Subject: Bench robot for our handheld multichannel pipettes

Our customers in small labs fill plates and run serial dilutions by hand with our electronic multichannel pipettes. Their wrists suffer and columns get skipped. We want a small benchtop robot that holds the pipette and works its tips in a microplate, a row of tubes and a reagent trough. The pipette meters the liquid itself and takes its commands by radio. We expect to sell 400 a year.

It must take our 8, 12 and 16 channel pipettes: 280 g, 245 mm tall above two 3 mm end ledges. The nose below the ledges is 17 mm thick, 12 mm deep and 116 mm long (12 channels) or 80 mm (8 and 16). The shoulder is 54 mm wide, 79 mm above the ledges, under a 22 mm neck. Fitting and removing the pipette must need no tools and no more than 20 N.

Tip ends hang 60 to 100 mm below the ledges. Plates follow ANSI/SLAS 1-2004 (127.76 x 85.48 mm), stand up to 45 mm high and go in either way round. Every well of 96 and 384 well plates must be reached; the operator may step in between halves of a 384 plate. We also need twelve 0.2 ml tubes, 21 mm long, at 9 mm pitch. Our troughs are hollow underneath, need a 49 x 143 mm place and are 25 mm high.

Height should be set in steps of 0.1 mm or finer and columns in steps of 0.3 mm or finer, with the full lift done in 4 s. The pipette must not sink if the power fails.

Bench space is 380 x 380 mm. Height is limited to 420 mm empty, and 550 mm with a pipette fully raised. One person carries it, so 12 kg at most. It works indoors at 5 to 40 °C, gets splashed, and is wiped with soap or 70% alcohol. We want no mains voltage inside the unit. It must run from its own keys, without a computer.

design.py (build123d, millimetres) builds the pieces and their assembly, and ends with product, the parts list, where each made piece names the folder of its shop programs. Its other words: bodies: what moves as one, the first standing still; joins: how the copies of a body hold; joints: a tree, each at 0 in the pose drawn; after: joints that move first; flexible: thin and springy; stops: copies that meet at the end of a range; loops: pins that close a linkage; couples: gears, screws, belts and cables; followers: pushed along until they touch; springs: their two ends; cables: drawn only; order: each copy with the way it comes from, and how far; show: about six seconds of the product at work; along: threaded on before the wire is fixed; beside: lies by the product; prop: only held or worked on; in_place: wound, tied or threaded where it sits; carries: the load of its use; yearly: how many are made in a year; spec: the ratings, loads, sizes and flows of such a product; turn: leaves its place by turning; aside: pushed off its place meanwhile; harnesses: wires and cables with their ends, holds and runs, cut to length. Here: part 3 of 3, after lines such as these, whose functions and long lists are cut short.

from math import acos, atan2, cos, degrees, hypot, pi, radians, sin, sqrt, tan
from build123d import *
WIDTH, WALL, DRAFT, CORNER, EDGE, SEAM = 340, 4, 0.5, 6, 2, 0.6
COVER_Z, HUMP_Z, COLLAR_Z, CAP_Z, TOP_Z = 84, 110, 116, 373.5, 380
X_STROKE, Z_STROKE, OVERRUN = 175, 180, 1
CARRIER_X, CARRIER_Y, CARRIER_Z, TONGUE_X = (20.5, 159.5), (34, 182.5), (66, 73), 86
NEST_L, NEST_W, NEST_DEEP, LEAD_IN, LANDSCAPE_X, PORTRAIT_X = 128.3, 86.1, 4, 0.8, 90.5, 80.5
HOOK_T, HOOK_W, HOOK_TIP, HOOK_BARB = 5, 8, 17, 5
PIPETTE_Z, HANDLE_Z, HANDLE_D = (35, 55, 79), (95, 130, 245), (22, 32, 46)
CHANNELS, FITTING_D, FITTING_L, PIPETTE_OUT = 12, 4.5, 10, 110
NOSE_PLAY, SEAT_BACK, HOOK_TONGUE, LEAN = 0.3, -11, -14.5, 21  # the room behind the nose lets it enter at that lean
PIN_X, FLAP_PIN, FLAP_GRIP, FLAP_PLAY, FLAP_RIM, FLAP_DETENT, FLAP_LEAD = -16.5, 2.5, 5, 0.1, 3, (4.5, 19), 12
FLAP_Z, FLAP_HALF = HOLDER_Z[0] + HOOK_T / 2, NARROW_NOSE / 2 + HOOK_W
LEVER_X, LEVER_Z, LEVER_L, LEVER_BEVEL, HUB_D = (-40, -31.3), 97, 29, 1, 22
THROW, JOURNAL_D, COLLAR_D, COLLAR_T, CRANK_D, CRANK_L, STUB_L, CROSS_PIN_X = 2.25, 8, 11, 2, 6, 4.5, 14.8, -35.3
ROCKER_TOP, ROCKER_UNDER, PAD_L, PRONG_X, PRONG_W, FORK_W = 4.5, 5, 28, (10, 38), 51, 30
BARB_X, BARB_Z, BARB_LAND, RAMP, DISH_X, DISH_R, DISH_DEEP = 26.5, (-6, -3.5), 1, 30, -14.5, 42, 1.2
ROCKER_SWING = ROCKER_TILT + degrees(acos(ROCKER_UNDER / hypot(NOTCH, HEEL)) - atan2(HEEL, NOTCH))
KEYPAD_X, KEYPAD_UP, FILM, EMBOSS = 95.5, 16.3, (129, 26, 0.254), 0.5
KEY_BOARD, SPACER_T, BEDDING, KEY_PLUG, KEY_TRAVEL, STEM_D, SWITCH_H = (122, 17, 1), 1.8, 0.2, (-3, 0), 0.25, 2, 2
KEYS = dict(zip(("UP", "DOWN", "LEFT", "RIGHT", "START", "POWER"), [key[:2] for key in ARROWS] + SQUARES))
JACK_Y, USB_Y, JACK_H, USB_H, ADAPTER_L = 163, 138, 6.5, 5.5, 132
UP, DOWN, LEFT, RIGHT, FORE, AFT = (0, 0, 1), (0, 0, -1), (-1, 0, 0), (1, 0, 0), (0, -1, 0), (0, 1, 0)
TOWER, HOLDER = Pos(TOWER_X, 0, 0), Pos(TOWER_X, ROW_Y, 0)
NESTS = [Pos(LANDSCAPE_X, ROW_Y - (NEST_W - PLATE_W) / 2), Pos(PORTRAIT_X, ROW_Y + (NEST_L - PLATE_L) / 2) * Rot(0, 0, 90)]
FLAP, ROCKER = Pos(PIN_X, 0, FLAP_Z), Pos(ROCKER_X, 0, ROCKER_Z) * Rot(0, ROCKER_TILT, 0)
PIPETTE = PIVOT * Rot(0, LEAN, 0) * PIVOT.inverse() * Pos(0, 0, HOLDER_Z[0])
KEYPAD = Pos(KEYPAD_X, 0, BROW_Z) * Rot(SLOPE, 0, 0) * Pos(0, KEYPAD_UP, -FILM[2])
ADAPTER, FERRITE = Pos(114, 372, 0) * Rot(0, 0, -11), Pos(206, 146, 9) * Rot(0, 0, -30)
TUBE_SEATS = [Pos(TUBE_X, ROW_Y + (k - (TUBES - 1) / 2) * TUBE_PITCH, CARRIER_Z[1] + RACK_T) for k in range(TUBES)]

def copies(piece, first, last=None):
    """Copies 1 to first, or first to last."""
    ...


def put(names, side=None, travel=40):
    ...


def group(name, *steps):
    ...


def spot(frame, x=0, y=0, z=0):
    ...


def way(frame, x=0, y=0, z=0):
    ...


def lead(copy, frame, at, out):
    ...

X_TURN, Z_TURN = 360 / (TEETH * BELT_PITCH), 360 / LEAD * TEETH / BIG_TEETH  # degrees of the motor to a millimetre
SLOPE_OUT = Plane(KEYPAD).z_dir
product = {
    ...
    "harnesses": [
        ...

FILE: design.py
        {"name": "Mains cord",
         "ends": {"adapter": {**lead("Mains adapter-1", ADAPTER, (-ADAPTER_L / 2, 0, 14), LEFT), "by": "C7", "row": way(ADAPTER, y=1)},  # the inlet is recessed
                  "wall": {"by": "open", "at": [-530, 413, 3], "out": RIGHT}},  # it ends in the country's wall plug
         "runs": [["adapter", 551, [-80, 412, 3], [-200, 417, 3], [-380, 410, 3], "wall"]],
         "cables": [{"kind": "2x0.75 mains cord", "d": 5.6, "from": "adapter", "to": "wall", "cores": [["L", "1", "1", "brown", 0.9], ["N", "2", "2", "blue", 0.9]]}]},
    ],
    "order": [
        put("Chassis-1"), put([*copies("Post", 3), "Beam-1"], UP), put(copies("Frame screw", 9), DOWN), put(copies("Foot", 4), DOWN),
        put([*copies("Standoff", 5), *copies("Tie mount", 5)], UP, 80), put("Main board-1", UP), put(copies("Board screw", 5), UP),
        # Shuttle
        put("Idler spacer-1", UP), put(["Idler-1", "Idler hub-1"], UP), put("Idler screw-1", FORE), put(["Rail-1", "Runner-1"], UP), put(copies("Rail screw", 7), UP),
        {**put(copies("Rail screw", 8, 10), UP), "aside": {"Runner-1": [-80, 0, 0]}},
        group("x carriage", put("X carriage-1"), put("X flag-1", LEFT), put(copies("Flag screw", 2), LEFT)),
        group("x drive", put("Motor mount-1"), put(["Motor-1", "Motor shaft-1"], AFT), put(copies("Motor screw", 4), FORE), put("Pulley-1", FORE), put("Set screw-1", RIGHT)),
        put("@x drive", UP, 80), put(copies("Mount screw", 2), UP), put("@x carriage", UP), put(copies("Runner screw", 4), UP),
        # Each belt is a closed loop, and this one goes round the idler before that is screwed on; the motor is then drawn back in its slots
        {"put": ["Shuttle belt-1"], "in_place": "threaded"}, put("Belt clamp-1", UP), put(copies("Clamp screw", 2), UP),
        put([*copies("Buffer", 2), "Home sensor-1"], UP), put(copies("Sensor screw", 2), UP),
        # Lift
        group("upper housing", put("Bearing housing-2"), put("Buffer-4", DOWN)),
        group("z carriage", put("Z carriage-1"), put("Lead nut-1", UP), put(copies("Nut screw", 2), UP), put("Z flag-1", RIGHT), put(copies("Flag screw", 3, 4), RIGHT)),
        group("screw", put("Lead screw-1"), put(["Outer ring-1", "Inner ring-1"], DOWN), put("Bearing housing-1", DOWN), put(["Buffer-3", *copies("Keeper screw", 2)], UP),
              put("Pulley spacer-1", DOWN), put("Pulley-2", DOWN), put("Set screw-2", RIGHT),
              put("@z carriage", UP, 300),  # its nut is wound down the screw
              put(["Outer ring-2", "Inner ring-2"], UP), put("@upper housing", UP)),
        group("z drive", put("Motor mount-2"), put(["Motor-2", "Motor shaft-2"], DOWN), put(copies("Motor screw", 5, 8), UP), put("Large pulley-1", UP), put("Set screw-3", RIGHT)),
        group("tower", put("Spine-1"), put("Spine heel-1", AFT), put(copies("Spine screw", 5, 6), FORE),
              put(["Rail-2", "Runner-2"], FORE), put(copies("Rail screw", 14, 20), FORE), {**put(copies("Rail screw", 11, 13), FORE), "aside": {"Runner-2": [0, 0, 80]}},
              # Each housing is tightened with the carriage run up to it, which lines the screw up with the rail; the upper one follows the strip's length
              put("@screw", FORE, 60), put(copies("Runner screw", 5, 8), FORE), put(copies("Spine screw", 4), AFT),
              put("@z drive", AFT, 60), put(copies("Mount screw", 3, 4), AFT), {"put": ["Lift belt-1"], "in_place": "threaded"},
              put(["Home sensor-2", *copies("Tie mount", 6, 8)], FORE, 60), put(copies("Sensor screw", 3, 4), FORE),
              put("Centre strip-1", FORE), put(copies("Strip screw", 2), DOWN), put(copies("Strip screw", 3, 4), UP)),
        put("@tower", UP, 80), put(copies("Frame screw", 10, 13), DOWN),
        # Housing and carrier
        # The keypad is laminated on its board and stuck on by the film's rim; sealant under the board takes up the depth of the cast bed
        group("keys", put("Key board-1"), put(copies("Key switch", len(KEYS)) + copies("Key stem", len(KEYS)), SLOPE_OUT),
              put("Keypad spacer-1", SLOPE_OUT), put("Keypad film-1", SLOPE_OUT)),
        group("base", put(copies("Insert", 5)), put("Base shell-1", UP), put("@keys", SLOPE_OUT), put("Nameplate-1", FORE)),
        {"put": ["@base"], "path": [[0, 0, 12], [0, -200, 0]]}, put(copies("Shell washer", 5), DOWN), put(copies("Shell screw", 5), DOWN),
        group("carrier", put("Plate carrier-1"), put(copies("Plate spring", 2), DOWN), put(copies("Spring pad", 2), DOWN), put(copies("Leaf screw", 4), DOWN),
              put("Tube rack-1", UP), put(copies("Rack screw", 2), UP)),
        put("@carrier", UP), put(copies("Carrier screw", 3), UP),
        put("Rear cover-1", UP, 380), put(copies("Cover screw", 6), AFT), put("Rating label-1", AFT),
        put("Tower shell-1", UP, 270), put(copies("Tower screw", 4), AFT), put("Tower cap-1", UP),
        put("Arm bracket-1", FORE), put(copies("Bracket screw", 4), FORE), put("Shield-1", FORE),
        # Holder
        group("holder", put("Holder plate-1"), put(copies("Hook dowel", 2), DOWN), put(copies("Hook", 2), DOWN), put(copies("Hook screw", 2), DOWN),
              put(["Plunger-4", "Plunger ball-4"], LEFT), put(["Plunger-5", "Plunger ball-5"], LEFT),
              put(copies("Gripper spring", 2), UP), put("Gripper-1", UP), put("Gripper pin-1", FORE, 60)),
        group("lever", put("Width lever-1"), put(["Plunger-3", "Plunger ball-3"], AFT)),
        group("arm", put("Arm plate-1"), put("Eccentric-1", RIGHT), put("Row lever-1", LEFT), put("Cross pin-1", AFT),
              put(["Plunger-1", "Plunger ball-1"], RIGHT), put(["Plunger-2", "Plunger ball-2"], RIGHT), put(copies("Guide bush", 2), RIGHT), put(copies("Bush screw", 4), RIGHT),
              put("@holder", RIGHT, 60), put("Guide pin-1", FORE, 80), put(copies("Guide pin", 2, 3), AFT, 90),
              put("@lever", RIGHT), put("Hinge pin-1", FORE), put("Hinge pin-2", AFT)),
        put(copies("Arm dowel", 2), LEFT), {"put": ["@arm"], "path": [[-7, 0, 0], [0, -160, 0]]}, put(copies("Arm screw", 3), LEFT),
        put("Supply plug-1", RIGHT), put("Mains adapter-1", UP), put("Ferrite-1", UP),  # they come joined by the adapter's lead
        put("Pipette-1", way(PIPETTE, z=1), PIPETTE_OUT),
    ],
    "show": [
        {"light": True, "move": {"pipette.turn": LEAN}, "seconds": 0.8},
        {"move": {"z motor": 130 * Z_TURN}, "seconds": 1.8},
        {"move": {"row lever": 90, "x motor": -70.5 * X_TURN}, "seconds": 0.8},
        {"move": {"z motor": 90 * Z_TURN}, "seconds": 0.6},
        {"move": {"z motor": 130 * Z_TURN}, "seconds": 0.6},
        {"move": {"x motor": -169.5 * X_TURN}, "seconds": 1},
        {"move": {"z motor": 90 * Z_TURN}, "seconds": 0.6},
        {"move": {"gripper": 12}, "seconds": 0.2},
        {"move": {"pipette.turn": 0}, "seconds": 0.3},
        {"move": {"gripper": 0, "pipette.slide": PIPETTE_OUT}, "seconds": 0.4},
        {"move": {"width lever": 90}, "seconds": 0.3},
    ],
    "carries": [{"on": copies("Hook", 2), "newtons": 5}, {"on": ["Plate carrier-1"], "newtons": 5}],
    "spec": {
        "volts": 24, "watts": 70, "grams": 10000, "size": [WIDTH, None, TOP_Z], "range_c": [5, 40], "meets": ["water", "ethanol"],
        "wetted": ["Plate carrier-1", "Tube rack-1", "Base shell-1"],  # by spills and wiping only; the sample stays in disposable ware
        "mates": [["Plate carrier-1", "SBS nest"], ["Tube rack-1", "tube 0.2 hole"], ["Tube rack-1", "pitch 9"]],
        "work": [{"drive": "x motor", "by": "motor", "out": "shuttle", "travel": X_STROKE, "newtons": 10, "rated": 200},
                 {"drive": "z motor", "by": "motor", "out": "lift", "travel": Z_STROKE, "newtons": 20, "rated": 150},  # at the 0.63 A that its driver allows
                 {"drive": "row lever", "by": "finger", "out": "holder", "travel": 2 * THROW, "newtons": 3}],
        "loads": [{"joint": "gripper", "newtons": 20}],

        "acts": [
            # The finger is on the film, which gives 0.3 before it meets the stem
            {"act": "key press", "joint": "stem 5", "from": 0, "to": KEY_TRAVEL, "grip": "Key stem-5", "at": spot(KEYPAD, *KEYS["START"], EMBOSS),
             "hold": "Base shell-1", "by": ["dome of the bought switch, pressed through the film"], "curve": [[0, 0], [0.12, 4.6], [0.22, 3.8], [KEY_TRAVEL, 5.4]], "source": "worked"},
            {"act": "choose the rows", "joint": "row lever", "from": 0, "to": 90, "grip": "Row lever-1", "at": spot(HOLDER, LEVER_X[0] + 3, 0, LEVER_Z - 24), "hold": "Base shell-1",
             "by": [["Plunger ball-1", "Row lever-1"], "springs of the bought plungers"], "curve": [[0, 0], [1, 5.2], [7, 0.9], [83, 0.9], [88, -2], [90, 3]], "source": "worked"},
            {"act": "click the pipette in", "joint": "pipette.turn", "from": 0, "to": LEAN, "grip": "Pipette-1", "at": spot(HOLDER * PIPETTE, HANDLE_D[1] / 2, 0, HANDLE_Z[1]), "hold": "Base shell-1",
             "by": [*copies("Gripper spring", 2), *copies("Plunger", 4, 5), *[[name, "Pipette-1"] for name in ("Gripper-1", *copies("Plunger ball", 4, 5))]],
             "curve": [[0, 0.6], [2.3, 0.6], [2.5, 2.6], [7, 4.6], [7.5, 2.2], [9, 0.3], [19.8, 0.5], [20.4, -2.1], [20.5, 0.7], [20.8, -1.9], [LEAN, 1.3]], "source": "worked"},
            {"act": "plate in nest", "mate": "96-well plate", "from": 0, "to": NEST_DEEP, "at": spot(NESTS[0], z=CARRIER_Z[1]), "hold": "Plate carrier-1",
             "by": ["Plate spring-2"], "curve": [[0, 0], [0.6, 0], [2.2, 2.7], [3.2, 0.9], [3.8, 0.9], [NEST_DEEP, 5]], "source": "worked"},
            {"act": "tube from hole", "mate": "0.2 ml PCR tube", "from": 0, "to": 12, "at": spot(TUBE_SEATS[0]), "hold": "Tube rack-1",
             "by": ["the tube's cone in its seat"], "curve": [[0, 0], [0.2, 0.5], [1, 0.01], [12, 0.01]], "source": "worked"},
            {"act": "release the pipette", "joint": "gripper", "from": 0, "to": ROCKER_SWING, "grip": "Gripper-1", "at": spot(HOLDER * ROCKER, DISH_X, 0, ROCKER_TOP - DISH_DEEP),
             "hold": "Base shell-1", "by": copies("Gripper spring", 2), "curve": [[0, 0], [0.5, 8.5], [11.5, 12], [ROCKER_SWING, 15]], "source": "worked"},
            # With the holder empty, to change to a pipette of 8 or 16 channels
            {"act": "lower the width lever", "joint": "width lever", "from": 0, "to": 90, "grip": "Width lever-1", "at": spot(HOLDER * FLAP, HOOK_T, HOOK_W / 2 - FLAP_HALF, FLAP_DETENT[1] - 1),
             "hold": "Base shell-1", "by": [["Plunger ball-3", "Holder plate-1"], ["Plunger ball-3", "Hook-2"], "spring of the bought plunger"],
             "curve": [[0, 0], [0.5, 7], [3, 1.2], [6, 1.2], [10, 0], [79, -0.2], [81, 6], [84, 1], [87, 1], [89, -3.5], [90, 2]], "source": "worked"},
        ],
    },
}
